We have a good chance at a framework tender from a group of public research and metrology labs. They want a small motorised linear stage for moving optics, sensors and samples on the bench, about 300 a year. The table is 65 x 65 mm and travels 15 mm at 5 mm/s. It carries 10 kg, centred, always level and inside the table's outline, and can be commanded in steps of 1 µm or finer. Now and then it presses on a sample, with up to 340 N along the travel, on the table's centre line at table-top height, for a few seconds at a time. It lives in clean indoor lab air.

It has to fit what they own. Bench plates have M4 threads on a 25 mm grid. The table top must sit 30 mm above the plate, level with their fixed platforms. Their fixtures need M4 threads in the table: four on a 55 mm square, two rows of three (18.5 mm apart along the travel, rows 37 mm apart), and a pair 55 mm apart along the travel, 9 mm to one side of centre. They have servo drives for 24 V, 20 W motors with a NEMA 11 face, with an input for a limit at each end. Cables apart, keep it within 220 mm long wherever the table stands, 80 mm wide and 45 mm high, and under 1.2 kg.

The labs look after these for years, so bids are scored on upkeep. A technician should be able to change the motor on the bench with hand keys, without disturbing the table's alignment. A broken limit wire must stop the stage, not leave it unprotected. Price counts about as much as performance: aim for the middle of the market. How we make it, and who supplies what, is up to you.

**Design reasoning**

**What the stage has to resist**

1. **The push sizes the drive.** The payload and table weigh about 100 N. At a cautious friction of 0.02 they ask only 2 N, against 340 N for the push. Running into an end buffer at full speed should give about 390 N, an estimate still to be tested. I use 390 N for the thrust path.

2. **The guide sees weight plus a tipping moment.** The push acts 8 mm above the screw: 340 x 8 = 2,720 N mm. A run into a buffer is worse: the buffers lie 11.5 mm below the screw and 7.5 mm beside it, so 390 N tips the table with 4,485 N mm and twists it with 2,925 N mm. There the load also sits 4.5 mm off the middle of the rollers, which adds 450 N mm.

**A drive under a 30 mm table**

3. **The motor sits in line behind the table.** Folded alongside, a 28 mm motor makes the stage 65 + 28 = 93 mm wide; the limit is 80. Folded over the table, it reaches at least 30 + 28 = 58 mm; the limit is 45. In line, the stage is 198.5 mm long with the table fully forward.

4. **A ground ball screw, 6 mm with 1 mm lead.** A 20 W servo rated at 3,000 rpm gives 20 / (2π x 50) = 0.064 N m. The drive limits it to 0.062 N m. At 90% efficiency that pushes 0.062 x 2π x 0.9 / 0.001 = 351 N; a limit of 0.06 N m would give 339 N and, after guide friction, fall about 1% short. A sliding screw at 30% gives 117 N and a 2 mm lead gives 175 N. The table needs only 300 rpm for 5 mm/s.

5. **A compact nut set into the table.** The screw axis is 22 mm above the bench, 8 below the table top. A stock flange 16 mm high would reach the top surface. Lowering the axis 3 mm to cover it would put the flange at 11 mm, through the 14 mm ridge that locates the rails. So the nut is ordered with a 14 mm square flange. It sits flush in the table's rear face, piloted in a 10 H7 bore. The skin above its recess is only 0.85 mm.

6. **Crossed rollers carry the table.** Recirculating ball carriages would also fit, but their balls enter and leave the load, and that ripple shows at micrometre steps. With 15 mm of travel nothing needs to recirculate. Each side has eleven 3 mm rollers in an acetal cage. On one side only five of them carry the weight: 50 / 5 / cos 45° = 14 N each. With preload keeping all 22 in contact, a buffer hit adds (4,935 + 2,925) x 22 / 4,259 / cos 45° = 57 N at an end roller, so the worst sees about 70 N before preload. On 1.9 mm of raceway that is about 950 MPa, low for hardened 100Cr6: ISO 76 takes 4,000 MPa for roller contacts at rest. It would take about 1,240 N a roller to reach that, which leaves ample room for preload.

7. **The rails are our own.** The rail screws share the fixtures' 18.5 mm stations. Three holes at a stock pitch of 25 mm would put the outer ones 2.5 mm from the corner fixture threads. Three M2 set screws in the table's far wall push one outer rail inward for preload.

8. **One steel support takes thrust both ways.** Two 4 x 11 x 4 angular contact bearings, a matched face-to-face pair, sit in a C45 block. Aluminium would loosen the seat by 11 x 11e-6 x 20 = 2.4 µm over 20 K. The screw's far end is free; the nut guides it. At 390 N the nut (784 N static) has a factor of 2.0 and a single bearing (680 N) 1.7. Pushing forward adds at most 390 / 4 / 2.07 = 47 MPa to the tightening stress in the retainer's four M2 screws. It also pulls the block away from the base ridge. Two M3 screws at 2 kN each hold 2 x 2,000 x 0.15 = 600 N by friction, a factor of 1.5, and the motor bracket stands against the block's back.

9. **The bracket makes the motor replaceable.** It encloses a 16 mm disc coupling. A 4.5 mm hole in its far side lets a key reach the motor hub's clamp. Two motor screws and that clamp free the servo; screw, nut and guides stay put.

**Ending the travel safely**

10. **Limits first, then buffers.** Two inductive switches on the base trip 0.5 mm beyond each end. They are normally closed, so a broken wire reads as a limit. A steel dog on the table passes 0.7 mm above them; they sense at 1.6. No cable moves with the table.

11. **Hard buffers.** A 3 mm pin under the table meets a polyurethane buffer 1 mm beyond each end. One millimetre later, at the rear, the nut's screw heads would hit the bearing block, so the buffers are 70 Shore D. I estimate a squeeze of 0.3 to 0.6 mm, which leaves 0.4 mm at worst; it is to be tested with the buffer force.

**How the pieces are made at 300 a year**

No forming tool pays at this volume.

- Base, table, motor bracket: aluminium 6061-T6, milled and black anodised. A steel base would add about 65 x 115 x 12 mm x 5.15 g/cm³ = 0.46 kg and break the mass limit.
- Bearing block: C45, milled, with outline and seat in one set-up, then its foot ground to match the nut's height.
- Rails: 100Cr6, milled, hardened and ground. A slot at the root of the V gives the wheel room.
- Retainer, spacer, lock nut: free-cutting steel, turned.
- Dog and switch carriers: DC01 sheet, laser-cut; only the dog is bent.
- Bought: servo, ball screw, bearings, coupling, roller cages, switches, buffers, stop pin, brass set piece, cable clip, label, plugs and screws.

**Assembly and upkeep**

1. Screw the inner rails against the base ridge; press in the buffers.
2. Press the stop pin into the bare table, so that the force never passes through the rollers. Hang the outer rails.
3. Rest the table on 0.5 mm feeler strips, slide in the loaded cages, remove the strips, fit the end screws, set the preload from the centre outward and tighten the adjustable rail's screws.
4. Fit the nut, still on its screw, and tighten its flange while there is room behind it.
5. Fit bearings and retainer in the block and slide it onto the screw. Hold the screw by its flats and tighten the lock nut against the spacer, then its set screw on a brass piece.
6. Run the table up to the block so that the block finds its place sideways; tighten it.
7. Fit coupling, bracket and servo, then clamp the motor hub through the key hole.
8. Fit dog and switches. With the table 0.5 mm past each end, slide that carrier until its switch trips.
9. Clip the switch leads to the base, grease the guide and run in.

The table uncovers the front bench bolts at the rear end of its travel, and the rear pair further forward.

**Check against the brief**

The model does not have the finger cover named below.

- Table 65 x 65, travel 15 mm, top at 30 mm, all twelve fixture threads: met. The threads are blind, 6 mm deep, with about 1 mm of floor over the guides.
- 10 kg: met on roller stress, 950 MPa before preload against 4,000; preload and running feel to be tested.
- 340 N: not shown yet, to be tested. The torque limit of 0.062 N m gives 351 N at the screw, and guide friction takes 2 N or more of that: 351 - 2 = 349 N at best. The 90% is a guess, and below 88% the push falls short, so before release the limit must be set by a push measured at the table. Buffer force also to be tested.
- 5 mm/s: met, at a tenth of rated motor speed.
- 1 µm steps: met as a command, 1 mm / 4,096 = 0.24 µm. True table movement is to be tested, since the table has no scale of its own.
- Envelope: met without the finger cover, 198.5 x 71.1 x 38.7 mm including switch screws and label, against 220 x 80 x 45. The cover must keep within that too.
- Mass: about 0.9 kg against 1.2, to be weighed.
- Bench grid, 24 V, 20 W, NEMA 11: met. Bolts are on 75 x 50 mm.
- Broken limit wire: met for travel toward the end that the wire guards. Stopping the other direction too depends on the drive's settings, to be tested.
- Motor change: to be tested. The layout allows it, but the lower motor screw is only 10.5 mm above the bench, so key access must be tried.
- Years of service: not shown. The nut's life at full thrust is given below; the lives of bearings and guide, and how often to grease them and the screw, have to be worked out before release.
- Price: not costed. Parts and hours at 300 a year have to be priced and compared with mid-market stages before we bid.
- Fingers: missed. The gap behind the table closes to 4 mm, or 2 mm at the nut's screw heads, and can pinch a finger. Beside the bearing block, the table also comes within 19 mm of the motor bracket. Release waits for a cover that keeps fingers out of both places wherever the table stands, and that comes off for the rear bench bolts. Its form has to be worked out: a fixed cover would reach 15 mm over the table top, where the load stands, and a plate carried by the table would run up to the bracket and pinch there instead.

One risk that stays open, then the trade-offs I accept:

- The drive's torque and speed limits must stay set. The motor can peak at three times its rated torque, about 1,100 N, which exceeds the nut's rating, and there is no slip clutch. We must ask the labs whether their drives can lock both limits; if the torque limit can't be locked, the coupling needs such a clutch; if the speed limit can't, the buffers must be made to stop a run at the motor's rated speed, 50 mm/s, which a clutch does not prevent.
- Full thrust is for short pushes. Held at 340 N and full speed, the nut lasts (597 / 340)³ x 10⁶ / 18,000 = 300 h.
- There is no brake and there are no seals, so the stage is for level use in clean air.

design.py (build123d, millimetres) builds the pieces and their assembly, and ends with product, the parts list, where each made piece names the folder of its shop programs. Its other words: bodies: what moves as one, the first standing still; joins: how the copies of a body hold; joints: a tree, each at 0 in the pose drawn; couples: gears, screws, belts and cables; cables: drawn only; order: each copy with the way it comes from, and how far; show: about six seconds of the product at work; stands: false if it is held, hung or bolted down; mounted: what a wall, door or bench holds; planet: wheels on a carrier; carries: the load of its use; yearly: how many are made in a year; spec: the ratings, loads, sizes and flows of such a product; drives: what moves each axis; tools: tool points with their payload; unit: two parts of one bought reducer or screw. Part 1 of 2:

FILE: design.py
"""Motorized ball screw linear stage: 65 x 65 table, 15 mm travel, crossed roller guides, 28 mm servo."""
import math

from build123d import *


# ---- Screws and holes (ISO 261, ISO 273, ISO 4762)
PITCH = {2: 0.4, 2.5: 0.45, 3: 0.5, 4: 0.7}
CLEARANCE = {2: 2.4, 2.5: 2.9, 3: 3.4, 4: 4.5}
COUNTERBORE = {2.5: (5, 2.8), 3: (6.5, 3.3), 4: (8, 4.5)}  # diameter, depth
CAP_HEAD = {2: (3.8, 1.5), 2.5: (4.5, 2), 3: (5.5, 2.5)}  # diameter, key
DRILL_POINT = 140
MOUTH = 0.2  # countersink of a tapped hole, a side
EDGE = 0.3  # edge break and lead-in
CORNER = 0.5  # chamfer on upright corners

# ---- Axis
TRAVEL = 15
TRIP, OVERTRAVEL = 0.5, 1  # from each end of travel to where its limit trips, and to its buffer
MIDDLE = 3.5
LEAD = 1
SPEED, THRUST, PEAK_THRUST = 5, 340, 351  # mm/s, N, N at the drive's torque limit
AXIS_Z = 22

# ---- Table (origin: middle of its top face)
TABLE = 65
TABLE_TOP = 30
TABLE_THICK = 17.5
CORNER_HOLES = 55
HOLE_PITCH = 18.5
SIDE_HOLE_Y = -9
PAYLOAD_DEPTH, PAYLOAD_DRILLED = 6, 7.4  # all blind, with a floor over the guides
RUNNING_GAP = 0.5  # between table and frame
ADJUST_GAP = 0.2  # behind the adjustable rail
PRELOAD_SCREW = (2, 2.5)  # thread, length
UNDERCUT = (0.4, 0.8)  # corner relief at the fixed rail's shoulder: deep, high
SCREW_ROOM = (7, 41)  # blind hole round the screw's free end: diameter, depth
STOP_PIN_AT = (-11.5, -7.5)
STOP_PIN = (3, 18)
STOP_PIN_PRESS = 0.02  # interference
STOP_PIN_REACH = 7  # below the table's rib

# ---- Crossed roller guides: rails made to the table's hole pitch, which no stock rail has; cages and end screws bought
RAIL_LENGTH, RAIL_HEIGHT = 60, 8
OUTER_WIDTH, INNER_WIDTH = 7.5, 8.5  # the inner rail has 1.5 of steel between its raceway and its counterbores
RAIL_GAP = 1
GUIDE_Y, GUIDE_Z = 22, 16.5  # centre line of the rollers
INNER_HOLE_Y = 16.5
ROLLER_D, ROLLER_LENGTH = 3, 2.9
ROLLERS, ROLLER_PITCH = 11, 4.4
VEE_RELIEF = (0.6, 2.3)  # slot at the root of the V: width, depth from the rollers' centre
CAGE = (50, 7, 0.7)  # length; height and thickness of its web
CAGE_CORE, CAGE_CORNER, POCKET_PLAY = 2.6, 1, 0.1  # the square core runs in both Vs and wraps each roller
END_HEAD = (6.5, 1.6)
END_SHANK, END_THREAD = 4.5, 5.5
END_OFFSET = 4.25  # from the rollers' centre line: the head covers the cage's core and clears the table's shoulder by 0.5
DRIVER_SLOT = (0.8, 0.7)

# ---- Base (origin: on the bench, under the table)
BASE_THICK = 12
RIDGE_TOP = 14
SEAT_RELIEF = 1.5  # corner groove beside the ridge
STOP_SLOT = (3.5, 7)  # width, depth
BUFFER, BUFFER_PRESS = (6, 6.5), 0.1  # diameter, height; interference
BOLT_X, BOLT_PITCH = -40, (75, 50)  # round the guides, on a 25 mm breadboard's grid
NOSE, NOSE_CHAMFER = 5.5, (7, 4)  # ahead of the front bolts; its corners, along and across

# ---- Motor bracket (origin: on the axis, in the motor face; NEMA 11)
MOTOR_FACE = -86.5
FLANGE_THICK, FLANGE_Z, FLANGE_CHAMFER = 11.5, (-15, 16.5), 6.5
BRACKET_LENGTH, BRACKET_WIDTH, BRACKET_TOP = 31, 45, 13
BRACKET_SCREW_X, BRACKET_SCREWS = 21.5, 37
PILOT_D, PILOT_LENGTH = 22, 2
MOTOR_HOLES = 23
CAVITY_D, CAVITY_SLOT = 19.5, 8
KEY_HOLE_D = 4.5  # way for the key to the coupling's clamp screw
LABEL, LABEL_X = (8, 22.5, 0.2), 5  # type label on top of the flange; its middle from the motor face

# ---- Bearing block (origin: on the axis, in the face toward the motor)
BLOCK_LENGTH, BLOCK_WIDTH = 15, 29
BLOCK_EARS, BLOCK_TOP, BLOCK_CROWN = 8, 11.5, 10.5
BLOCK_SCREWS = 21
BEARING = (4, 11, 4)  # bore, outside, width
SEAT_DEPTH, SHOULDER_D = 11.5, 8.6
RETAINER_THICK, RETAINER_PCD = 2, 15
RETAINER_GAP = 0.6  # under its flange, so that the screws clamp the outer rings of the narrowest matched pair that ISO 492 allows
RETAINER_PLAY = (0.1, 0.05)  # in the bracket, in the block
SPACER = (6, 4.03, 8.3)  # outside, bore, length; it keeps the lock nut clear of the retainer's screws
LOCK_NUT = (10, 4, 0.6)  # over flats, length, corner chamfer
LOCK_SCREW, SET_PIECE = (2, 2), (1.5, 1)  # diameter, length; the brass piece spares the fine thread
FINE_PITCH = 0.5

# ---- Ball screw 6 x 1 (origin: on the axis, at the collar's bearing face)
SCREW_D, BALL_D, BALL_CIRCLE = 6, 0.8, 6.2
COLLAR, BALL_THREAD = 8, 35
SPANNER_FLATS, FLATS_AT = 5, (4, 7.5)  # on the collar, clear of the block
JOURNAL, LOCK_THREAD, DRIVE_END = 14, 6.5, (3, 7)
NUT_D, NUT_LENGTH = 10, 15
NUT_FLANGE, NUT_HOLES = (14, 3), 10  # ordered to drawing: the stock 24 x 16 flange would break through the table's top
NUT_RECESS, NUT_CORNER = 14.3, 2  # recess for the flange, and its corners
NUT_SEAT, NUT_PLAY = (NUT_D, 13), 0.02  # H7 pilot for the nut's ground body: diameter, depth; clearance

# ---- Disc coupling
COUPLING_D, HUB_LENGTH, DISC_PACK = 16, 7, 4.5
CLAMP_RADIUS, CLAMP_SEAT, CLAMP_SLIT = 5.2, 1.8, 0.6

# ---- Servo (origin: on the axis, in its mounting face; it reaches toward -x)
FRAME, FRAME_RADIUS = 28, 2
SERVO_FLANGE, RECESS_END, GROOVE_END, HOUSING_LENGTH = 4.5, 40, 45.5, 48
SHIELD_THICK, CAP_LENGTH = 3.5, 17
RECESS, GROOVE = 9.2, (7, 0.6)  # from the centre plane to the corner recess; to the groove, and its depth
FILL_PLUG = (-31, 2.5, 5)  # x, y, diameter
SHAFT_D, SHAFT_LENGTH = 5, 14
STATOR = (24, 13, 30)  # outside, bore, length
STATOR_X, END_TURNS, SLOTS = -10.5, 4, 6
LEAD_HOLE_X = -43.5
SERVO_BEARING = (13, 4)
ENCODER_X, ENCODER_D = -59, 22
OUTLET_HEIGHT, COVER_WALL, CAP_EARS = 16, 1.2, 2.5
COVER_SCREW, COVER_POCKET = (-38.5, -16.5, 6), 4
OUTLET_SCREW_Z, GATE_DIMPLE = 5.5, (-61, 3, 0.3)  # on the cap; the dimple's x, diameter and depth
LEAD_COVER = [(-30, -14), (-30.5, -17), (-30.5, -24.5), (-42.5, -24.5), (-49, -19), (-49, -14)]
CAP_OUTLET = [(-52, -13), (-52, -19), (-61, -23.5), (-68.5, -19), (-68.5, -13)]
PLUG_PITCH, PLUG_LENGTH, PLUG_NOSE = 3, 16, 4.5
POWER_CABLE_D, ENCODER_CABLE_D, SLEEVE_D, LIMIT_CABLE_D = 5.8, 5, 5.6, 2
LIMIT_PLUG_SIZE, LIMIT_PLUG_PITCH = (6.5, 5, 10), 1.5

# ---- Limit switches: inductive, each on a slotted carrier (origin: middle of the sensing face), and their dog
SWITCH_X = (-18, 17)  # sensing faces, level with the deck
SWITCH_LENGTH, SWITCH_SIDE, SWITCH_FACE_D = 19, 5.5, 4.5
SWITCH_HOLES, SWITCH_HOLE_D = (-12, -5.5), 2.2
SWITCH_SCREW, LOW_HEAD = (2, 8), (4, 0.6)  # thread, length; head
CARRIER_THICK, CARRIER_FOOT, CARRIER_CORNER = 2, 1, 1  # sunk flush in the base's side
CARRIER_SLOTS, SLOT_Z, SETTING = (-11.5, -2), 4.2, 1.5  # each limit is set by itself, this far either way
TIP_GROOVE = (3, 1.2)  # in the base, for the tips of the switch screws: width, depth
DOG_X, DOG_Z, DOG_TOP = -11, 23, 26.5  # its screw; its top edge, which bears on its seat in the table
DOG_THICK, DOG_RADIUS, DOG_REACH = 1, 1, 6  # sheet, inside radius, foot
DOG_SUNK, DOG_RUNOUT = 0.5, 3  # its seat: depth, radius at the ends
SENSING_GAP = 0.7  # under the dog's foot, of the switches' 1.6
CLIP_AT, CLIP_WIDTH, CLIP_WALL, CLIP_REACH = (-60, -35.4), 5, 0.7, 5.4  # strain relief of the limit leads

# ---- Places that follow from the sizes
HALF = TABLE / 2
TRAVEL_RANGE = (MIDDLE - TRAVEL / 2, MIDDLE + TRAVEL / 2)
BASE_X = (MOTOR_FACE + FLANGE_THICK + RUNNING_GAP, BOLT_X + BOLT_PITCH[0] + NOSE)
RAIL_FOOT, RAIL_TOP = GUIDE_Z - RAIL_HEIGHT / 2, GUIDE_Z + RAIL_HEIGHT / 2
RAIL_FACE = RAIL_GAP / 2
RIDGE_Y, SHOULDER_Y = GUIDE_Y - RAIL_FACE - INNER_WIDTH, GUIDE_Y + RAIL_FACE + OUTER_WIDTH
RIB_Y, RIB_FOOT = RIDGE_Y - RUNNING_GAP, RIDGE_TOP + RUNNING_GAP
VEE_DEPTH = ROLLER_D / math.sqrt(2)
FOOT = BASE_THICK - AXIS_Z
BLOCK_X = MOTOR_FACE + BRACKET_LENGTH
RIDGE_X = (BLOCK_X + BLOCK_LENGTH, BASE_X[1])
COLLAR_X = BLOCK_X + SEAT_DEPTH
RETAINER_X = BLOCK_X - RETAINER_GAP
SPIGOT = SEAT_DEPTH - 2 * BEARING[2] + RETAINER_GAP
SPACER_X = COLLAR_X - 2 * BEARING[2] - SPACER[2]
LOCK_NUT_X = SPACER_X - LOCK_NUT[1]
SCREW_END_X = COLLAR_X - JOURNAL - LOCK_THREAD - DRIVE_END[1]
MOTOR_HUB_X = SCREW_END_X - DISC_PACK - HUB_LENGTH
CAP_FRONT = -HOUSING_LENGTH - SHIELD_THICK
SWITCH_SPAN = (SWITCH_SIDE / 2 - SWITCH_LENGTH, SWITCH_SIDE / 2)
SWITCH_Y, SWITCH_Z = -HALF - SWITCH_SIDE / 2, BASE_THICK - SWITCH_SIDE / 2
CARRIER_BACK = -HALF + CARRIER_THICK
CARRIER_RECESS = (SWITCH_X[0] + SWITCH_SPAN[0] - SETTING - RUNNING_GAP, SWITCH_X[1] + SWITCH_SPAN[1] + SETTING + RUNNING_GAP)
TIP_GROOVE_X = (SWITCH_X[0] + SWITCH_HOLES[0] - SETTING, SWITCH_X[1] + SWITCH_HOLES[1] + SETTING)
DOG_SPAN = (SWITCH_X[0] - TRAVEL_RANGE[0] + TRIP, SWITCH_X[1] - TRAVEL_RANGE[1] - TRIP)  # a limit trips as the foot's edge reaches the middle of its face
DOG_BACK, DOG_FOOT = -HALF + DOG_SUNK, BASE_THICK + SENSING_GAP
BUFFER_REACH = TRAVEL / 2 + OVERTRAVEL + STOP_PIN[0] / 2 + BUFFER[0] / 2

BASE_PLAN = [(BASE_X[0], HALF - CORNER), (BASE_X[0] + CORNER, HALF), (BASE_X[1] - NOSE_CHAMFER[0], HALF), (BASE_X[1], HALF - NOSE_CHAMFER[1])]
BASE_PLAN += [(x, -y) for x, y in reversed(BASE_PLAN)]
BLOCK_SECTION = [(-BLOCK_WIDTH / 2, FOOT), (-BLOCK_WIDTH / 2, BLOCK_EARS), (-BLOCK_CROWN / 2, BLOCK_EARS), (-BLOCK_CROWN / 2, BLOCK_TOP)]
BLOCK_SECTION += [(-y, z) for y, z in reversed(BLOCK_SECTION)]
BUFFERS = [(STOP_PIN_AT[0] + MIDDLE + s * BUFFER_REACH, STOP_PIN_AT[1]) for s in (-1, 1)]
ROW = (-HOLE_PITCH, 0, HOLE_PITCH)
RAIL_SCREWS = [(x, s * CORNER_HOLES / 2) for s in (-1, 1) for x in ROW]
INNER_SCREWS = [(MIDDLE + x, s * INNER_HOLE_Y) for s in (-1, 1) for x in ROW]
PAYLOAD_HOLES = [*[(a * CORNER_HOLES / 2, b * CORNER_HOLES / 2) for a in (-1, 1) for b in (-1, 1)], *[(x, s * HOLE_PITCH) for s in (-1, 1) for x in ROW],
                 *[(s * CORNER_HOLES / 2, SIDE_HOLE_Y) for s in (-1, 1)]]
BOLTS = [(BOLT_X + k * BOLT_PITCH[0], s * BOLT_PITCH[1] / 2) for k in (0, 1) for s in (-1, 1)]
BRACKET_FEET = [(MOTOR_FACE + BRACKET_SCREW_X, s * BRACKET_SCREWS / 2) for s in (-1, 1)]
BLOCK_FEET = [(BLOCK_X + BLOCK_LENGTH / 2, s * BLOCK_SCREWS / 2) for s in (-1, 1)]
NUT_SCREWS = [(a * NUT_HOLES / 2, b * NUT_HOLES / 2) for a in (-1, 1) for b in (-1, 1)]
RETAINER_SCREWS = [(RETAINER_PCD / 2 * math.cos(math.radians(a)), RETAINER_PCD / 2 * math.sin(math.radians(a))) for a in (45, 135, 225, 315)]
MOTOR_THREADS = [(a * MOTOR_HOLES / 2, b * MOTOR_HOLES / 2) for a in (-1, 1) for b in (-1, 1)]
MOTOR_SCREWS = [(-MOTOR_HOLES / 2, MOTOR_HOLES / 2), (MOTOR_HOLES / 2, -MOTOR_HOLES / 2)]
SWITCH_SCREWS = [(x + hole, SWITCH_Z) for x in SWITCH_X for hole in SWITCH_HOLES]
CARRIER_SCREWS = [(x + slot, SLOT_Z) for x in SWITCH_X for slot in CARRIER_SLOTS]
CLIP_SCREW = (CLIP_AT[0], CLIP_AT[1] + CLIP_REACH)
CLIP_Z = BASE_THICK + CLIP_WALL - LIMIT_CABLE_D
KEY_HOLE = (MOTOR_HUB_X + HUB_LENGTH / 2 - MOTOR_FACE, -CLAMP_RADIUS)
THREAD_DEPTH = {"foot": 7, "inner rail": 6.5, "carrier": 5.5, "nut": 6, "retainer": 5, "motor": 6.5, "dog": 6.5, "clip": 5.5}

# Ways out of a face, for holes and screws
AHEAD, BEHIND = Rotation(0, 90, 0), Rotation(0, -90, 0)
NEAR, FAR = Rotation(90, 0, 0), Rotation(-90, 0, 0)


def point_length(d):
    return d / 2 / math.tan(math.radians(DRILL_POINT / 2))


def pilot_depth(d, depth):
    """A blind tap hole is drilled three pitches deeper than its thread."""
    return depth + 3 * PITCH[d]


class Turned(BasePartObject):
    """A profile of (radius, z) corners, revolved about z."""

    def __init__(self, corners, mode=Mode.ADD):
        with BuildPart(mode=Mode.PRIVATE) as turned:
            with BuildSketch(Plane.XZ):
                with BuildLine():
                    Polyline(*corners, close=True)
                make_face()
            revolve(axis=Axis.Z)
        super().__init__(turned.part, mode=mode)


class TappedHole(Turned):
    """A metric thread at its major diameter, countersunk; a blind one ends in its pilot hole."""

    def __init__(self, d, depth, blind=True, drilled=None):
        r, core, pilot = d / 2, (d - PITCH[d]) / 2, drilled or pilot_depth(d, depth)
        end = [(core, -depth), (core, -pilot), (0, -pilot - point_length(2 * core))] if blind else [(0, -depth)]
        super().__init__([(0, 0), (r + MOUTH, 0), (r, -MOUTH), (r, -depth), *end], Mode.SUBTRACT)


class ScrewHole(Turned):
    """Clearance hole and counterbore for a socket cap screw."""

    def __init__(self, d, depth):
        r, (head, sunk) = CLEARANCE[d] / 2, COUNTERBORE[d]
        super().__init__([(0, 0), (head / 2, 0), (head / 2, -sunk), (r, -sunk), (r, -depth), (0, -depth)], Mode.SUBTRACT)


class Seat(Turned):
    """A flat-bottomed bore with a lead-in."""

    def __init__(self, d, depth):
        super().__init__([(0, 0), (d / 2 + EDGE, 0), (d / 2, -EDGE), (d / 2, -depth), (0, -depth)], Mode.SUBTRACT)


class Span(BaseSketchObject):
    """A rectangle between two pairs of limits, with rounded corners if a radius is given."""

    def __init__(self, u, v, radius=0, mode=Mode.ADD):
        with BuildSketch(mode=Mode.PRIVATE) as span:
            with Locations((sum(u) / 2, sum(v) / 2)):
                Rectangle(abs(u[1] - u[0]), abs(v[1] - v[0]))
            if radius:
                fillet(span.vertices(), radius)
        super().__init__(span.sketch, mode=mode)


def both(half):
    return -half, half


def places(points, way):
    return [Pos(*p) * way for p in points]


# ---------------------------------------------------------------- Made pieces
def make_base():
    with BuildPart() as base:
        with BuildSketch():
            Polygon(*reversed(BASE_PLAN), align=None)
        extrude(amount=BASE_THICK)
        # Ridge and raised rail seats, with a corner groove between them; the ridge's end squares the block
        with BuildSketch(Plane.XY.offset(BASE_THICK)):
            Span(RIDGE_X, both(RIDGE_Y))
        extrude(amount=RIDGE_TOP - BASE_THICK)
        with BuildSketch(Plane.XY.offset(BASE_THICK)):
            for s in (-1, 1):
                Span(RIDGE_X, (s * (RIDGE_Y + SEAT_RELIEF), s * (GUIDE_Y - RAIL_FACE)))
        extrude(amount=RAIL_FOOT - BASE_THICK)
        # Slot for the stop pin, with a seat for a buffer at each end
        with BuildSketch(Plane.XY.offset(RIDGE_TOP)):
            with Locations((STOP_PIN_AT[0] + MIDDLE, STOP_PIN_AT[1])):
                Rectangle(2 * BUFFER_REACH, STOP_SLOT[0])
        extrude(amount=-STOP_SLOT[1], mode=Mode.SUBTRACT)
        with Locations(*[(x, y, RIDGE_TOP) for x, y in BUFFERS]):
            Seat(BUFFER[0] - BUFFER_PRESS, STOP_SLOT[1])
        with Locations(*[(x, y, RAIL_FOOT) for x, y in INNER_SCREWS]):
            TappedHole(2.5, THREAD_DEPTH["inner rail"])
        with Locations(*[(x, y, BASE_THICK) for x, y in BRACKET_FEET + BLOCK_FEET]):
            TappedHole(3, THREAD_DEPTH["foot"])
        with Locations((*CLIP_SCREW, BASE_THICK)):
            TappedHole(2, THREAD_DEPTH["clip"])
        # For ISO 4762 M4 bench bolts; the table uncovers the front pair at the rear end of its travel
        with Locations(*[(x, y, BASE_THICK) for x, y in BOLTS]):
            ScrewHole(4, BASE_THICK)
            Cylinder(COUNTERBORE[4][0] / 2, 2 * (RAIL_FOOT - BASE_THICK), mode=Mode.SUBTRACT)
        # Recess in which the switch carriers slide, and groove for the tips of the switch screws
        with BuildSketch(Plane.XZ.offset(HALF)):
            Span(CARRIER_RECESS, (0, BASE_THICK))
        extrude(amount=-CARRIER_THICK, mode=Mode.SUBTRACT)
        with BuildSketch(Plane.XZ.offset(-CARRIER_BACK)):
            with Locations((sum(TIP_GROOVE_X) / 2, SWITCH_Z)):
                SlotCenterToCenter(TIP_GROOVE_X[1] - TIP_GROOVE_X[0], TIP_GROOVE[0])
        extrude(amount=-TIP_GROOVE[1], mode=Mode.SUBTRACT)
        with Locations(*places([(x, CARRIER_BACK, z) for x, z in CARRIER_SCREWS], NEAR)):
            TappedHole(2, THREAD_DEPTH["carrier"])
    return base.part


def make_table():
    seat, rib, axis = RAIL_TOP - TABLE_TOP, RIB_FOOT - TABLE_TOP, AXIS_Z - TABLE_TOP
    with BuildPart() as table:
        with BuildSketch() as plan:
            Rectangle(TABLE, TABLE)
            chamfer(plan.vertices(), CORNER)
        extrude(amount=-TABLE_THICK)
        chamfer(table.faces().sort_by(Axis.Z)[-1].edges(), EDGE)
        # Rail channels each side of the rib that holds the nut
        with BuildSketch(Plane.YZ):
            Span(both(RIB_Y), (-TABLE_THICK, rib))
            for s, shoulder in ((-1, SHOULDER_Y), (1, SHOULDER_Y + ADJUST_GAP)):
                Span((s * RIB_Y, s * shoulder), (-TABLE_THICK, seat))
                Span((s * RIB_Y, s * (GUIDE_Y + RAIL_FACE)), (seat, seat + RUNNING_GAP))
            Span((-SHOULDER_Y - UNDERCUT[0], -SHOULDER_Y), (seat - UNDERCUT[1], seat))
        extrude(amount=HALF, both=True, mode=Mode.SUBTRACT)
        with Locations(*RAIL_SCREWS):
            ScrewHole(3, -seat)
        # M4 payload threads
        with Locations(*PAYLOAD_HOLES):
            TappedHole(4, PAYLOAD_DEPTH, drilled=PAYLOAD_DRILLED)
        with Locations(STOP_PIN_AT):
            Seat(STOP_PIN[0] - STOP_PIN_PRESS, -rib)
        # Recess for the nut's flange, its seat, and room for the screw
        with BuildSketch(Plane.YZ.offset(-HALF)):
            Span(both(NUT_RECESS / 2), (-TABLE_THICK, axis + NUT_RECESS / 2), NUT_CORNER)
        extrude(amount=NUT_FLANGE[1], mode=Mode.SUBTRACT)
        with Locations(Pos(-HALF + NUT_FLANGE[1], 0, axis) * BEHIND):
            Seat(*NUT_SEAT)
            r, deep = SCREW_ROOM[0] / 2, SCREW_ROOM[1] - NUT_FLANGE[1]
            Turned([(0, 0), (r, 0), (r, -deep), (0, -deep - point_length(2 * r))], Mode.SUBTRACT)
            with Locations(*NUT_SCREWS):
                TappedHole(2, THREAD_DEPTH["nut"])
        # Preload screws in line with the rail screws
        with Locations(*places([(x, HALF, GUIDE_Z - TABLE_TOP) for x in ROW], FAR)):
            TappedHole(PRELOAD_SCREW[0], HALF - SHOULDER_Y, blind=False)
        # Seat for the dog; its upper wall keeps the dog level and sets the sensing gap
        with BuildSketch(Plane.XY.offset(DOG_TOP - TABLE_TOP)):
            with Locations((sum(DOG_SPAN) / 2, DOG_BACK - DOG_RUNOUT)):
                SlotCenterToCenter(DOG_SPAN[1] - DOG_SPAN[0] + RUNNING_GAP, 2 * DOG_RUNOUT)
        extrude(amount=-TABLE_THICK, mode=Mode.SUBTRACT)
        with Locations(Pos(DOG_X, DOG_BACK, DOG_Z - TABLE_TOP) * NEAR):
            TappedHole(2.5, THREAD_DEPTH["dog"])
    return table.part


def make_motor_bracket():
    with BuildPart() as bracket:
        with BuildSketch(Plane.YZ) as flange:
            Span(both(HALF), FLANGE_Z)
            chamfer(flange.vertices().group_by(Axis.Y)[-1], FLANGE_CHAMFER)
            chamfer(flange.vertices().group_by(Axis.Y)[0], CORNER)
        extrude(amount=FLANGE_THICK)
        with BuildSketch(Plane.YZ.offset(FLANGE_THICK)) as body:
            Span(both(BRACKET_WIDTH / 2), (FOOT, BRACKET_TOP))
            chamfer(body.vertices(), CORNER)
            Span(both(CAVITY_SLOT / 2), (FOOT, 0), mode=Mode.SUBTRACT)
        extrude(amount=BRACKET_LENGTH - FLANGE_THICK)
        # NEMA 11 face: pilot 22, M2.5 on a 23 square
        with Locations(BEHIND):
            Seat(PILOT_D, PILOT_LENGTH + RUNNING_GAP)
        with Locations(*places([(0, y, z) for y, z in MOTOR_THREADS], BEHIND)):
            TappedHole(2.5, THREAD_DEPTH["motor"])
        # The coupling's room; its far end is piloted on the bearing retainer
        with Locations(Pos(BRACKET_LENGTH, 0, 0) * AHEAD):
            Seat(CAVITY_D, BRACKET_LENGTH)
        with Locations(*[(BRACKET_SCREW_X, y, BRACKET_TOP) for _, y in BRACKET_FEET]):
            ScrewHole(3, BRACKET_TOP - FOOT)
        with BuildSketch(Plane.XZ):
            with Locations(KEY_HOLE):
                Circle(KEY_HOLE_D / 2)
        extrude(amount=-HALF, mode=Mode.SUBTRACT)
    return bracket.part


def make_bearing_block():
    """Steel, as ball screw supports are. Its foot is ground to the height of the nut's seat, gauged on each stage, within 0.01."""
    with BuildPart() as block:
        with BuildSketch(Plane.YZ):
            Polygon(*reversed(BLOCK_SECTION), align=None)
        extrude(amount=BLOCK_LENGTH)
        chamfer(block.faces().sort_by(Axis.X)[-1].edges(), EDGE)
        # H7 seat for a matched pair of 4 x 11 x 4 bearings
        with Locations(BEHIND):
            Seat(BEARING[1], SEAT_DEPTH)
            Hole(SHOULDER_D / 2, BLOCK_LENGTH)
            with Locations(*RETAINER_SCREWS):
                TappedHole(2, THREAD_DEPTH["retainer"])
        with Locations(*[(BLOCK_LENGTH / 2, y, BLOCK_EARS) for _, y in BLOCK_FEET]):
            ScrewHole(3, BLOCK_EARS - FOOT)
    return block.part


def rail_blank(width):
    """Origin on the rollers' centre line; the rail lies toward +y, with a 90 degree V in its face."""
    with BuildPart() as blank:
        with BuildSketch(Plane.YZ) as section:
            Span((RAIL_FACE, RAIL_FACE + width), both(RAIL_HEIGHT / 2))
            chamfer(section.vertices().group_by(Axis.X)[-1], EDGE)
            RegularPolygon(VEE_DEPTH, 4, mode=Mode.SUBTRACT)
            Span((0, VEE_RELIEF[1]), both(VEE_RELIEF[0] / 2), mode=Mode.SUBTRACT)
        extrude(amount=RAIL_LENGTH / 2, both=True)
        # Lead-in for the rollers at both mouths of the V
        with Locations(*places([(x, 0, 0) for x in both(RAIL_LENGTH / 2)], FAR * Rot(0, 0, 90))):
            Turned([(0, 0), (VEE_DEPTH + EDGE, 0), (0, VEE_DEPTH + EDGE)], Mode.SUBTRACT)
        with Locations(Pos(RAIL_LENGTH / 2, END_OFFSET, 0) * AHEAD, Pos(-RAIL_LENGTH / 2, END_OFFSET, 0) * BEHIND):
            TappedHole(2.5, END_THREAD)
    return blank.part


def make_inner_rail():
    with BuildPart() as rail:
        add(rail_blank(INNER_WIDTH))
        with Locations(*[(x, GUIDE_Y - INNER_HOLE_Y, RAIL_HEIGHT / 2) for x in ROW]):
            ScrewHole(2.5, RAIL_HEIGHT)
    return rail.part


def make_outer_rail():
    with BuildPart() as rail:
        add(rail_blank(OUTER_WIDTH))
        with Locations(*[(x, CORNER_HOLES / 2 - GUIDE_Y, RAIL_HEIGHT / 2) for x in ROW]):
            TappedHole(3, RAIL_HEIGHT, blind=False)
    return rail.part


def make_dog():
    """A steel angle whose foot passes over the limit switches; origin on its back, at the screw."""
    top, foot = DOG_TOP - DOG_Z, DOG_FOOT - DOG_Z
    with BuildPart() as dog:
        with BuildSketch(Plane.YZ.offset(DOG_SPAN[0] - DOG_X)) as section:
            Span((foot, top), (0, DOG_THICK))
            Span((foot, foot + DOG_THICK), (0, DOG_REACH))
            fillet(section.vertices().sort_by_distance((foot + DOG_THICK, DOG_THICK, 0))[0], DOG_RADIUS)
            fillet(section.vertices().sort_by_distance((foot, 0, 0))[0], DOG_RADIUS + DOG_THICK)
        extrude(amount=DOG_SPAN[1] - DOG_SPAN[0])
        with Locations((0, 0, DOG_THICK)):
            Hole(CLEARANCE[2.5] / 2, DOG_THICK)
    return dog.part


def make_switch_carrier():
    """Drawn in the x and z of the base's side, from under the switch's sensing face."""
    with BuildPart() as carrier:
        with BuildSketch():
            Span(SWITCH_SPAN, (CARRIER_FOOT, BASE_THICK), CARRIER_CORNER)
            with Locations(*[(x, SLOT_Z) for x in CARRIER_SLOTS]):
                SlotCenterToCenter(2 * SETTING, CLEARANCE[2], mode=Mode.SUBTRACT)
        extrude(amount=CARRIER_THICK)
        with Locations(*[(x, SWITCH_Z, CARRIER_THICK) for x in SWITCH_HOLES]):
            TappedHole(SWITCH_SCREW[0], CARRIER_THICK, blind=False)
    return carrier.part


def make_bearing_retainer():
    rim, spigot, bore = (CAVITY_D - RETAINER_PLAY[0]) / 2, (BEARING[1] - RETAINER_PLAY[1]) / 2, SHOULDER_D / 2
    with BuildPart() as retainer:
        Turned([(bore, -RETAINER_THICK), (rim - EDGE, -RETAINER_THICK), (rim, EDGE - RETAINER_THICK), (rim, 0), (spigot, 0),
                (spigot, SPIGOT - EDGE), (spigot - EDGE, SPIGOT), (bore, SPIGOT)])
        with Locations(*RETAINER_SCREWS):
            Hole(CLEARANCE[2] / 2, RETAINER_THICK)
    return retainer.part


def make_spacer():
    with BuildPart() as spacer:
        with BuildSketch():
            Circle(SPACER[0] / 2)
            Circle(SPACER[1] / 2, mode=Mode.SUBTRACT)
        extrude(amount=SPACER[2])
    return spacer.part


def make_lock_nut():
    flats, length, corner = LOCK_NUT
    bore, r = BEARING[0] / 2, flats / 2  # M4 x 0.5
    with BuildPart() as nut:
        with BuildSketch():
            RegularPolygon(r, 6, major_radius=False)
        extrude(amount=length)
        Turned([(bore, 0), (r, 0), (r + 2 * corner, corner), (r + 2 * corner, length - corner), (r, length), (bore, length)], Mode.INTERSECT)
        with Locations(Pos(0, -flats / 2, length / 2) * NEAR):
            TappedHole(LOCK_SCREW[0], flats / 2, blind=False)
    return nut.part


# ---------------------------------------------------------------- Standard parts
def cap_screw(d, length):
    """ISO 4762."""
    head, key = CAP_HEAD[d]
    with BuildPart() as screw:
        Turned([(0, d), (head / 2 - 0.1 * d, d), (head / 2, 0.9 * d), (head / 2, 0), (d / 2, 0), (d / 2, 0.12 * d - length), (0.38 * d, -length), (0, -length)])
        with BuildSketch(Plane.XY.offset(d)):
            RegularPolygon(key / 2, 6, major_radius=False)
        extrude(amount=-0.55 * d, mode=Mode.SUBTRACT)
    return screw.part


def set_screw(d, length):
    """ISO 4026."""
    with BuildPart() as screw:
        Turned([(0, 0), (d / 2, 0), (d / 2, 0.12 * d - length), (0.38 * d, -length), (0, -length)])
        with BuildSketch():
            RegularPolygon(d / 4, 6, major_radius=False)
        extrude(amount=-0.39 * length, mode=Mode.SUBTRACT)
    return screw.part


def make_switch_screw():
    """Ultra-low head with a cross recess."""
    (d, length), (head, height) = SWITCH_SCREW, LOW_HEAD
    with BuildPart() as screw:
        Turned([(0, height), (head / 2 - 0.2, height), (head / 2, height - 0.2), (head / 2, 0), (d / 2, 0), (d / 2, 0.12 * d - length), (0.38 * d, -length), (0, -length)])
        with BuildSketch(Plane.XY.offset(height)):
            Rectangle(1.6, 0.4)
            Rectangle(0.4, 1.6)
        extrude(amount=-1, mode=Mode.SUBTRACT)
    return screw.part


def make_stop_pin():
    with BuildPart() as pin:
        Cylinder(STOP_PIN[0] / 2, STOP_PIN[1], align=(Align.CENTER, Align.CENTER, Align.MIN))
        chamfer(pin.edges().filter_by(GeomType.CIRCLE), EDGE)
    return pin.part


def make_buffer():
    with BuildPart() as buffer:
        Cylinder(BUFFER[0] / 2, BUFFER[1], align=(Align.CENTER, Align.CENTER, Align.MIN))
        chamfer(buffer.edges().filter_by(GeomType.CIRCLE), EDGE)
    return buffer.part


def make_set_piece():
    with BuildPart() as piece:
        Cylinder(SET_PIECE[0] / 2, SET_PIECE[1], align=(Align.CENTER, Align.CENTER, Align.MIN))
    return piece.part


def make_end_screw():
    """A slotted head on z = 0 and an M2.5 stud below it."""
    r, height = END_HEAD[0] / 2, END_HEAD[1]
    with BuildPart() as screw:
        Turned([(0, height), (r - EDGE, height), (r, height - EDGE), (r, 0), (1.25, 0), (1.25, EDGE - END_SHANK), (1.25 - EDGE, -END_SHANK), (0, -END_SHANK)])
        with BuildSketch(Plane.XY.offset(height)):
            Rectangle(END_HEAD[0], DRIVER_SLOT[0])
        extrude(amount=-DRIVER_SLOT[1], mode=Mode.SUBTRACT)
    return screw.part


POCKETS = [Pos((k - (ROLLERS - 1) / 2) * ROLLER_PITCH, 0, 0) * Rot(45 if k % 2 else -45, 0, 0) for k in range(ROLLERS)]


def make_cage():
    """Each roller is snapped into a pocket at its own tilt: the core wraps its barrel, and the web's lips lie over its end faces."""
    with BuildPart() as cage:
        with BuildSketch(Plane.YZ):
            Rectangle(CAGE_CORE, CAGE_CORE, rotation=45)
        extrude(amount=CAGE[0] / 2, both=True)
        chamfer([edge for end in cage.faces().filter_by(Axis.X) for edge in end.edges()], EDGE)
        with BuildSketch(Plane.XZ):
            RectangleRounded(*CAGE[:2], CAGE_CORNER)
        extrude(amount=CAGE[2] / 2, both=True)
        with Locations(*POCKETS):
            Cylinder((ROLLER_D + POCKET_PLAY) / 2, ROLLER_LENGTH + POCKET_PLAY, mode=Mode.SUBTRACT)
    return cage.part


def make_roller():
    with BuildPart() as roller:
        Cylinder(ROLLER_D / 2, ROLLER_LENGTH)
        chamfer(roller.edges().filter_by(GeomType.CIRCLE), 0.1)
    return roller.part


def bearing_ring(bore, outside, width, inner, angular=False):
    """One ring of a ball bearing, with its raceway; the inner one carries the balls. An angular contact outer ring has no shoulder toward z = 0."""
    pitch, ball = (bore + outside) / 4, 0.22 * (outside - bore)
    with BuildPart() as ring:
        r0, r1 = (bore / 2, pitch - 0.35 * ball) if inner else (pitch + 0.35 * ball, outside / 2)
        Turned([(r0, 0), (r1, 0), (r1, width), (r0, width)])
        with Locations((0, 0, width / 2)):
            if inner:
                with PolarLocations(pitch, 8):
                    Sphere(ball / 2)
            else:
                Torus(pitch, ball / 2 + 0.01, mode=Mode.SUBTRACT)
        if angular:
            Cylinder(pitch + 0.45 * ball, width, mode=Mode.SUBTRACT)
    return ring.part


def make_bearing_inner():
    return bearing_ring(*BEARING, True)


def make_bearing_outer():
    return bearing_ring(*BEARING, False, angular=True)


# ---------------------------------------------------------------- Ball screw and coupling, bought as units
def make_ball_screw():
    r, journal, end = SCREW_D / 2, BEARING[0] / 2, DRIVE_END[0] / 2
    tip, shoulder = COLLAR + BALL_THREAD, -JOURNAL - LOCK_THREAD
    with BuildPart() as turn:
        with BuildLine() as path:
            Helix(LEAD, LEAD, BALL_CIRCLE / 2)
        with BuildSketch(Plane.XZ):
            with Locations((BALL_CIRCLE / 2, 0)):
                Circle(BALL_D / 2 + 0.02)
        sweep(path=path.line, is_frenet=True)
    with BuildPart() as screw:
        Turned([(0, tip), (r - 0.5, tip), (r, tip - 0.5), (r, 0), (journal, 0), (journal, shoulder + EDGE), (journal - EDGE, shoulder), (end, shoulder),
                (end, shoulder - DRIVE_END[1] + EDGE), (end - EDGE, shoulder - DRIVE_END[1]), (0, shoulder - DRIVE_END[1])])
        with Locations(*[Pos(0, 0, COLLAR + (k + 0.25) * LEAD) * Rot(0, 0, 90) for k in range(BALL_THREAD)]):
            add(turn.part, mode=Mode.SUBTRACT)
        # A 5 mm spanner holds the screw here while its lock nut is turned
        with BuildSketch(Plane.YZ):
            for s in (-1, 1):
                Span((s * SPANNER_FLATS / 2, s * SCREW_D), FLATS_AT)
        extrude(amount=r, both=True, mode=Mode.SUBTRACT)
    return screw.part


def make_ball_nut():
    with BuildPart() as nut:
        with BuildSketch():
            RectangleRounded(NUT_FLANGE[0], NUT_FLANGE[0], NUT_CORNER)
            with Locations(*NUT_SCREWS):
                Circle(CLEARANCE[2] / 2, mode=Mode.SUBTRACT)
        extrude(amount=NUT_FLANGE[1])
        r = (NUT_D - NUT_PLAY) / 2
        Turned([(0, 0), (r, 0), (r, NUT_LENGTH - EDGE), (r - EDGE, NUT_LENGTH), (0, NUT_LENGTH)])
        Hole(SCREW_D / 2 + 0.05)
        # Three loaded turns of balls, each closed by a deflector in the wall
        phase = (COLLAR_X + COLLAR + HALF) % LEAD
        for k in range(3):
            start = phase + (4 + 3 * k + k / 3) * LEAD
            with BuildSketch(Plane(Rot(0, 0, 120 * k) * Pos(r, 0, start + LEAD / 2) * AHEAD)):
                SlotOverall(4, 2.4, rotation=60)
            extrude(amount=-0.6, mode=Mode.SUBTRACT)
            with Locations(*[Rot(0, 0, 120 * k + a) * Pos(BALL_CIRCLE / 2, 0, start + LEAD * a / 360) for a in range(36, 325, 18)]):
                Sphere(BALL_D / 2, rotation=(0, 90, 0))
    return nut.part


def clamp_hub(bore):
    with BuildPart() as hub:
        with BuildSketch():
            Circle(COUPLING_D / 2)
            Circle(bore / 2, mode=Mode.SUBTRACT)
            Span((0, COUPLING_D / 2), both(CLAMP_SLIT / 2), mode=Mode.SUBTRACT)
        extrude(amount=HUB_LENGTH)
        with Locations(Pos(CLAMP_RADIUS, CLAMP_SEAT, HUB_LENGTH / 2) * FAR):
            Turned([(0, 7), (2.1, 7), (2.1, 0), (1.1, 0), (1.1, -CLAMP_SEAT), (1, -CLAMP_SEAT), (1, -10), (0, -10)], Mode.SUBTRACT)
    return hub.part


def make_motor_hub():
    return clamp_hub(SHAFT_D)


def make_screw_hub():
    return clamp_hub(DRIVE_END[0])


def make_disc_pack():
    """Two spring discs on a middle ring, each fast to its hub at two points."""
    with BuildPart() as pack:
        Turned([(3.2, 0.8), (7.8, 0.8), (7.8, 1.1), (7, 1.1), (7, 1.5), (8, 1.5), (8, 3), (7, 3), (7, 3.4), (7.8, 3.4), (7.8, 3.7), (3.2, 3.7)])
        for z, angle in ((0.4, 45), (DISC_PACK - 0.4, 135)):
            with Locations((0, 0, z)):
                with PolarLocations(5.6, 2, angle):
                    Cylinder(1.7, 0.8)
    return pack.part


# ---------------------------------------------------------------- Servo, bought as a unit
def corner_recesses():
    with BuildSketch(mode=Mode.PRIVATE) as recesses:
        with PolarLocations(0, 4):
            Span((RECESS, FRAME), (RECESS, FRAME), 2.2)
    return recesses.sketch


def make_servo_housing():
    with BuildPart() as housing:
        with BuildSketch(Plane.YZ):
            RectangleRounded(FRAME, FRAME, FRAME_RADIUS)
        extrude(amount=-HOUSING_LENGTH)
        with BuildSketch(Plane.YZ):
            Circle(PILOT_D / 2 - 0.01)
        extrude(amount=PILOT_LENGTH)
        with BuildSketch(Plane.YZ.offset(-SERVO_FLANGE)):
            add(corner_recesses())
        extrude(amount=SERVO_FLANGE - RECESS_END, mode=Mode.SUBTRACT)
        with BuildSketch(Plane.YZ.offset(-SERVO_FLANGE)):
            with PolarLocations(0, 4):
                for s in (-1, 1):
                    Span((s * GROOVE[0], s * RECESS), (FRAME / 2 - GROOVE[1], FRAME / 2))
        extrude(amount=SERVO_FLANGE - GROOVE_END, mode=Mode.SUBTRACT)
        with BuildSketch(Plane.YZ):
            with Locations(*MOTOR_SCREWS):
                Circle(CLEARANCE[2.5] / 2)
        extrude(amount=-SERVO_FLANGE, mode=Mode.SUBTRACT)
        # Stator bore and front bearing seat
        with Locations(AHEAD):
            seat = SERVO_BEARING[0] / 2
            Turned([(0, PILOT_LENGTH), (4.8, PILOT_LENGTH), (4.8, -1), (seat, -1), (seat, -5.5), (STATOR[0] / 2, -5.5), (STATOR[0] / 2, -HOUSING_LENGTH), (0, -HOUSING_LENGTH)], Mode.SUBTRACT)
        with Locations(Pos(LEAD_HOLE_X, -FRAME / 2, 0) * NEAR):
            Hole(2.5, 3)  # way for the phase leads
        with Locations((*FILL_PLUG[:2], FRAME / 2)):
            Hole(FILL_PLUG[2] / 2, 1.2)
    return housing.part


def make_servo_plug():
    with BuildPart() as plug:
        r = FILL_PLUG[2] / 2
        Turned([(0, -0.1), (r - 0.8, -0.1), (r - 0.6, -0.6), (r, -0.6), (r, -1.2), (0, -1.2)])
        with BuildSketch():
            RegularPolygon(0.75, 6, major_radius=False)
        extrude(amount=-0.8, mode=Mode.SUBTRACT)
    return plug.part


def stator_slots():
    with BuildSketch(mode=Mode.PRIVATE) as slots:
        with PolarLocations(0, SLOTS):
            Polygon((7.3, -2), (10, -3.5), (10, 3.5), (7.3, 2), align=None)
    return slots.sketch


def make_servo_stator():
    with BuildPart() as stator:
        with BuildSketch(Plane.YZ.offset(STATOR_X)):
            Circle(STATOR[0] / 2)
            Circle(STATOR[1] / 2, mode=Mode.SUBTRACT)
            add(stator_slots(), mode=Mode.SUBTRACT)
        extrude(amount=-STATOR[2])
    return stator.part


def make_servo_winding():
    with BuildPart() as winding:
        with BuildSketch(Plane.YZ.offset(STATOR_X)):
            add(stator_slots())
        extrude(amount=-STATOR[2])
        with BuildSketch(Plane.YZ.offset(STATOR_X + END_TURNS), Plane.YZ.offset(STATOR_X - STATOR[2])):
            Circle(11)
            Circle(7, mode=Mode.SUBTRACT)
        extrude(amount=-END_TURNS)
    return winding.part


def make_servo_rotor():
    """Shaft, magnets, and the encoder's magnet on the tail."""
    r, magnet, tail = SHAFT_D / 2, STATOR[1] / 2 - 0.3, ENCODER_X + 2
    rear = -HOUSING_LENGTH + 1.5
    with BuildPart() as rotor:
        with Locations(AHEAD):
            Turned([(0, SHAFT_LENGTH), (r - EDGE, SHAFT_LENGTH), (r, SHAFT_LENGTH - EDGE), (r, -5), (3.4, -5), (3.4, STATOR_X), (magnet, STATOR_X),
                    (magnet, STATOR_X - STATOR[2]), (3.4, STATOR_X - STATOR[2]), (3.4, rear), (r, rear), (r, tail), (0, tail)])
    return rotor.part


def make_servo_bearing_inner():
    return bearing_ring(SHAFT_D, *SERVO_BEARING, True)


def make_servo_bearing_outer():
    return bearing_ring(SHAFT_D, *SERVO_BEARING, False)


def make_servo_end_shield():
    with BuildPart() as shield:
        with BuildSketch(Plane.YZ.offset(-HOUSING_LENGTH)):
            RectangleRounded(FRAME, FRAME, FRAME_RADIUS)
        extrude(amount=-SHIELD_THICK)
        chamfer(shield.faces().sort_by(Axis.X)[-1].edges(), 0.2)
        # Spigot, rear bearing seat and posts for the encoder board
        with Locations(Pos(-HOUSING_LENGTH, 0, 0) * AHEAD):
            seat = SERVO_BEARING[0] / 2
            Turned([(0, 0), (STATOR[0] / 2, 0), (STATOR[0] / 2, 1.5), (0, 1.5)])
            Turned([(0, 1.5), (seat, 1.5), (seat, -2.5), (4.8, -2.5), (4.8, -SHIELD_THICK), (0, -SHIELD_THICK)], Mode.SUBTRACT)
        with BuildSketch(Plane.YZ.offset(CAP_FRONT)):
            with PolarLocations(8.5, 3, 90):
                Circle(1.6)
        extrude(amount=ENCODER_X - CAP_FRONT)
    return shield.part


def make_encoder_board():
    with BuildPart() as board:
        with BuildSketch(Plane.YZ.offset(ENCODER_X)):
            Circle(ENCODER_D / 2)
        extrude(amount=-1.2)
        with BuildSketch(Plane.YZ.offset(ENCODER_X)):
            Rectangle(5, 5)  # angle sensor
        extrude(amount=1)
        with BuildSketch(Plane.YZ.offset(ENCODER_X - 1.2)):
            Span((-10, -6), (-4, 4))  # cable socket
            Span((1, 6), (-2, 2))  # line driver
        extrude(amount=-2.5)
    return board.part


ENCODER_EXIT = Plane(((CAP_OUTLET[1][0] + CAP_OUTLET[2][0]) / 2, (CAP_OUTLET[1][1] + CAP_OUTLET[2][1]) / 2, 0), z_dir=(1, -1, 0))
OUTLET_FACE = Plane(ENCODER_EXIT.origin, x_dir=(0, 0, 1), z_dir=(CAP_OUTLET[1][1] - CAP_OUTLET[2][1], CAP_OUTLET[2][0] - CAP_OUTLET[1][0], 0))
POWER_EXIT = Plane((LEAD_COVER[1][0], -19.5, 0), z_dir=(1, 0, 0))


def make_encoder_cap():
    back = CAP_FRONT - CAP_LENGTH
    with BuildPart() as cap:
        with BuildSketch(Plane.YZ.offset(CAP_FRONT)):
            RectangleRounded(FRAME, FRAME, FRAME_RADIUS)
        extrude(amount=-CAP_LENGTH)
        fillet(cap.faces().sort_by(Axis.X)[0].edges(), 1)
        with BuildSketch(Plane.YZ.offset(CAP_FRONT - CAP_EARS)):
            with PolarLocations(0, 4):
                Span((RECESS, FRAME), (RECESS, FRAME), 1)
        extrude(amount=-CAP_LENGTH, mode=Mode.SUBTRACT)
        # Cable outlet, with a step along its slanted face
        with BuildSketch():
            Polygon(*CAP_OUTLET, align=None)
        extrude(amount=OUTLET_HEIGHT / 2, both=True)
        with BuildSketch(Plane.XY.offset(OUTLET_HEIGHT / 2), Plane.XY.offset(0.6 - OUTLET_HEIGHT / 2)):
            Polygon((-50, -15.5), (-50, -25), (-63, -25), (-62.8, -21.8), align=None)
        extrude(amount=-0.6, mode=Mode.SUBTRACT)
        # Dimple of the moulding's gate
        with Locations((GATE_DIMPLE[0], 0, FRAME / 2)):
            r, deep = GATE_DIMPLE[1] / 2, GATE_DIMPLE[2]
            Turned([(0, 0), (r, 0), (r / 2, -deep), (0, -deep)], Mode.SUBTRACT)
        # Room for the encoder and its cable
        with BuildSketch(Plane.YZ.offset(CAP_FRONT)):
            Circle(ENCODER_D / 2 + 0.8)
        extrude(amount=COVER_WALL - CAP_LENGTH, mode=Mode.SUBTRACT)
        with BuildSketch():
            Polygon((-53.5, -8), (-53.5, -18.2), (-61, -22), (back + COVER_WALL, -18.2), (back + COVER_WALL, -8), align=None)
        extrude(amount=OUTLET_HEIGHT / 2 - 2, both=True, mode=Mode.SUBTRACT)
        with Locations(ENCODER_EXIT.location):
            Hole(ENCODER_CABLE_D / 2, 4)
    return cap.part

def make_lead_cover():
    with BuildPart() as cover:
        with BuildSketch():
            Polygon(*LEAD_COVER, align=None)
        extrude(amount=OUTLET_HEIGHT / 2, both=True)
        fillet(cover.edges().filter_by(Axis.Z).group_by(Axis.Y)[0], 1)
        # Screw pockets above and below
        with BuildSketch(Plane.XY.offset(COVER_POCKET), Plane.XY.offset(-OUTLET_HEIGHT / 2)):
            with Locations((COVER_SCREW[0], 0)):
                Span(both(2.3), (LEAD_COVER[2][1] - 1, COVER_SCREW[1]), 0.6)
        extrude(amount=OUTLET_HEIGHT / 2 - COVER_POCKET, mode=Mode.SUBTRACT)
        # Room for the splices
        with BuildSketch():
            Polygon((-32.5, -14), (-32.5, -22.3), (-43, -22.3), (-47.3, -17.5), (-47.3, -14), align=None)
        extrude(amount=COVER_POCKET - 0.8, both=True, mode=Mode.SUBTRACT)
        with Locations(POWER_EXIT.location):
            Hole(POWER_CABLE_D / 2, 2.5)
    return cover.part


def make_servo_screw():
    with BuildPart() as screw:
        Cylinder(1.6, 1.3, align=(Align.CENTER, Align.CENTER, Align.MIN))
        fillet(screw.edges().sort_by(Axis.Z)[-1], 0.6)
        with BuildSketch(Plane.XY.offset(1.3)):
            Rectangle(1.8, 0.4)
            Rectangle(0.4, 1.8)
        extrude(amount=-0.7, mode=Mode.SUBTRACT)
    return screw.part


# ---------------------------------------------------------------- Label, switches, clip and plugs, bought
def make_label():
    with BuildPart() as label:
        with BuildSketch():
            RectangleRounded(*LABEL[:2], 1)
        extrude(amount=LABEL[2])
    return label.part


def make_limit_switch():
    with BuildPart() as switch:
        with BuildSketch(Plane.YZ.offset(SWITCH_SPAN[0])):
            Span(both(SWITCH_SIDE / 2), (-SWITCH_SIDE, 0), EDGE)
        extrude(amount=SWITCH_LENGTH)
        with BuildSketch():
            Circle(SWITCH_FACE_D / 2)
        extrude(amount=-0.1, mode=Mode.SUBTRACT)
        with Locations(*places([(x, -SWITCH_SIDE / 2, -SWITCH_SIDE / 2) for x in SWITCH_HOLES], NEAR)):
            Hole(SWITCH_HOLE_D / 2, SWITCH_SIDE)
        with Locations(Pos(SWITCH_SPAN[0], 0, -SWITCH_SIDE / 2) * BEHIND):
            Hole(LIMIT_CABLE_D / 2, 2)  # its lead is potted in here
    return switch.part


def make_cable_clip():
    r = LIMIT_CABLE_D  # two leads side by side
    with BuildPart() as clip:
        with BuildSketch(Plane.YZ):
            Span((0, CLIP_REACH + CLIP_WIDTH / 2), (0, 2 * CLIP_WALL))
            with Locations((0, CLIP_Z - BASE_THICK)):
                Circle(r + CLIP_WALL)
                Circle(r, mode=Mode.SUBTRACT)
        extrude(amount=CLIP_WIDTH / 2, both=True)
        with Locations((0, CLIP_REACH, 2 * CLIP_WALL)):
            Hole(CLEARANCE[2] / 2)
    return clip.part


def plug_housing(ways):
    """Square housing with a latch on its side; the wires enter at x = 0, and it lies on z = 0."""
    half, body = plug_side(ways) / 2, PLUG_LENGTH - PLUG_NOSE
    with BuildPart() as plug:
        with BuildSketch(Plane.YZ):
            Span(both(half), (0, 2 * half), 0.5)
        extrude(amount=body)
        with BuildSketch(Plane.YZ.offset(body)):
            with Locations((0, half)):
                with GridLocations(PLUG_PITCH, PLUG_PITCH, ways, ways):
                    RectangleRounded(PLUG_PITCH - 0.3, PLUG_PITCH - 0.3, 0.7)
        extrude(amount=PLUG_NOSE)
        with BuildSketch(Plane.XY.offset(half)):
            with Locations((body, half)):
                Polygon((-4, 0), (-4, 0.8), (-10, 1.2), (-10, 2), (3, 1.6), (3, 0.3), (1.5, 0.8), (-1, 0.8), (-1, 0), align=None)
        extrude(amount=1.8, both=True)
        with BuildSketch(Plane.YZ, Plane.YZ.offset(PLUG_LENGTH - 3)):
            with Locations((0, half)):
                with GridLocations(PLUG_PITCH, PLUG_PITCH, ways, ways):
                    Circle(0.95)
        extrude(amount=3, mode=Mode.SUBTRACT)
    return plug.part


def plug_side(ways):
    return ways * PLUG_PITCH + 1.6


def make_power_plug():
    return plug_housing(2)


def make_encoder_plug():
    return plug_housing(3)


def make_limit_plug():
    width, height, length = LIMIT_PLUG_SIZE
    with BuildPart() as plug:
        with BuildSketch(Plane.YZ):
            Span(both(width / 2), (0, height), 0.5)
        extrude(amount=length)
        with BuildSketch(Plane.XZ):
            with Locations((length, height)):
                Polygon((-8, 0), (-4, 0), (-4, 0.5), (0, 0.5), (0, 1.1), (-8, 1.4), align=None)  # latch
        extrude(amount=1.5, both=True)
        with BuildSketch(Plane.YZ):
            with Locations((0, height / 2)):
                SlotCenterToCenter(LIMIT_CABLE_D, LIMIT_CABLE_D)
        extrude(amount=3, mode=Mode.SUBTRACT)
        with BuildSketch(Plane.YZ.offset(length)):
            with Locations((0, height / 2)):
                with GridLocations(LIMIT_PLUG_PITCH, LIMIT_PLUG_PITCH, 3, 2):
                    Rectangle(0.8, 0.8)
        extrude(amount=-4, mode=Mode.SUBTRACT)
    return plug.part


# ---------------------------------------------------------------- Assembly
def on_axis(x):
    return Pos(x, 0, AXIS_Z)


SERVO = on_axis(MOTOR_FACE)
MOTOR_HUB = on_axis(MOTOR_HUB_X) * AHEAD
SCREW_HUB = on_axis(SCREW_END_X) * Rot(90, 0, 0) * AHEAD
CLAMP_SCREW = Pos(CLAMP_RADIUS, CLAMP_SEAT, HUB_LENGTH / 2) * FAR
# Face to face. The pair is ground with a stand-out, which the retainer and the lock nut close to a preload of 20 N; it is drawn as clamped.
BEARINGS = [on_axis(COLLAR_X - BEARING[2]) * way for way in (AHEAD, BEHIND)]
SET_PIECE_AT = on_axis(LOCK_NUT_X + LOCK_NUT[1] / 2) * Pos(0, 0, BEARING[0] / 2)
SERVO_BEARINGS = [SERVO * Pos(x, 0, 0) * AHEAD for x in (-5, -HOUSING_LENGTH - 2.5)]
INNER_RAILS = [Pos(MIDDLE, s * GUIDE_Y, GUIDE_Z) * Rot(0, 0, 90 + 90 * s) for s in (-1, 1)]
OUTER_RAILS = [Pos(0, s * GUIDE_Y, GUIDE_Z) * Rot(0, 0, 90 - 90 * s) for s in (-1, 1)]
CAGES = [Pos(MIDDLE / 2, s * GUIDE_Y, GUIDE_Z) for s in (-1, 1)]
ROLLER_PLACES = [cage * pocket for cage in CAGES for pocket in POCKETS]
END_SCREWS = [Pos(x + e * RAIL_LENGTH / 2, s * (GUIDE_Y + out * END_OFFSET), GUIDE_Z) * Rot(0, 90 * e, 0)
              for e in (-1, 1) for x, out in ((MIDDLE, -1), (0, 1)) for s in (-1, 1)]
SERVO_SCREWS = [*[SERVO * Pos(CAP_FRONT - CAP_EARS, y, z) * BEHIND for y, z in MOTOR_SCREWS],
                *[SERVO * Pos(*COVER_SCREW[:2], s * COVER_SCREW[2]) * NEAR for s in (-1, 1)],
                *[SERVO * OUTLET_FACE.location * Pos(z, 0, 0) for z in both(OUTLET_SCREW_Z)]]
POWER_PLUG = Pos(19, -47.5, 0) * Rot(0, 0, 42)
ENCODER_PLUG = Pos(44.5, -52, 0) * Rot(0, 0, 40)
LIMIT_PLUG = Pos(-56, -39, 0) * Rot(0, 0, 170)

if __name__ == "__main__":
    inner_rail, outer_rail, cage, roller, end_screw = make_inner_rail(), make_outer_rail(), make_cage(), make_roller(), make_end_screw()
    bearing_inner, bearing_outer = make_bearing_inner(), make_bearing_outer()
    servo_inner, servo_outer, servo_screw = make_servo_bearing_inner(), make_servo_bearing_outer(), make_servo_screw()
    switch, carrier, switch_screw, buffer = make_limit_switch(), make_switch_carrier(), make_switch_screw(), make_buffer()
    m2x6, m2x8, m2_5x10 = cap_screw(2, 6), cap_screw(2, 8), cap_screw(2.5, 10)
    m3x12, m3x20, m3x25, preload_screw = cap_screw(3, 12), cap_screw(3, 20), cap_screw(3, 25), set_screw(*PRELOAD_SCREW)
    sunk = COUNTERBORE[3][1]
    assembly = Compound(children=[
        Location() * make_base(),  # Base-1
        Pos(0, 0, TABLE_TOP) * make_table(),  # Table-1
        SERVO * make_motor_bracket(),  # Motor bracket-1
        on_axis(BLOCK_X) * make_bearing_block(),  # Bearing block-1
        *[place * inner_rail for place in INNER_RAILS],  # Inner rail
        *[place * outer_rail for place in OUTER_RAILS],  # Outer rail
        *[place * cage for place in CAGES],  # Cage
        *[place * roller for place in ROLLER_PLACES],  # Roller
        *[place * end_screw for place in END_SCREWS],  # End screw
        *[Pos(x, y, RAIL_TOP - COUNTERBORE[2.5][1]) * m2_5x10 for x, y in INNER_SCREWS],  # Inner rail screw
        *[Pos(x, y, TABLE_TOP - sunk) * m3x12 for x, y in RAIL_SCREWS],  # Outer rail screw
        *[Pos(x, HALF, GUIDE_Z) * FAR * preload_screw for x in ROW],  # Preload screw
        Pos(*STOP_PIN_AT, RIB_FOOT - STOP_PIN_REACH) * make_stop_pin(),  # Stop pin-1
        *[Pos(x, y, RIDGE_TOP - STOP_SLOT[1]) * buffer for x, y in BUFFERS],  # Buffer
        on_axis(COLLAR_X) * AHEAD * make_ball_screw(),  # Ball screw-1
        on_axis(-HALF) * AHEAD * make_ball_nut(),  # Ball nut-1
        *[on_axis(-HALF) * BEHIND * Pos(u, v, 0) * m2x8 for u, v in NUT_SCREWS],  # Nut screw
        *[place * bearing_inner for place in BEARINGS],  # Bearing inner ring
        *[place * bearing_outer for place in BEARINGS],  # Bearing outer ring
        on_axis(RETAINER_X) * AHEAD * make_bearing_retainer(),  # Bearing retainer-1
        *[on_axis(RETAINER_X - RETAINER_THICK) * BEHIND * Pos(u, v, 0) * m2x6 for u, v in RETAINER_SCREWS],  # Retainer screw
        on_axis(SPACER_X) * AHEAD * make_spacer(),  # Spacer-1
        on_axis(LOCK_NUT_X) * FAR * AHEAD * make_lock_nut(),  # Lock nut-1
        SET_PIECE_AT * make_set_piece(),  # Set piece-1
        SET_PIECE_AT * Pos(0, 0, SET_PIECE[1] + LOCK_SCREW[1]) * set_screw(*LOCK_SCREW),  # Lock screw-1
        *[Pos(x, y, AXIS_Z + BLOCK_EARS - sunk) * m3x20 for x, y in BLOCK_FEET],  # Block screw
        *[Pos(x, y, AXIS_Z + BRACKET_TOP - sunk) * m3x25 for x, y in BRACKET_FEET],  # Bracket screw
        MOTOR_HUB * make_motor_hub(),  # Motor hub-1
        on_axis(SCREW_END_X - DISC_PACK) * AHEAD * make_disc_pack(),  # Disc pack-1
        SCREW_HUB * make_screw_hub(),  # Screw hub-1
        *[hub * CLAMP_SCREW * m2x6 for hub in (SCREW_HUB, MOTOR_HUB)],  # Clamp screw
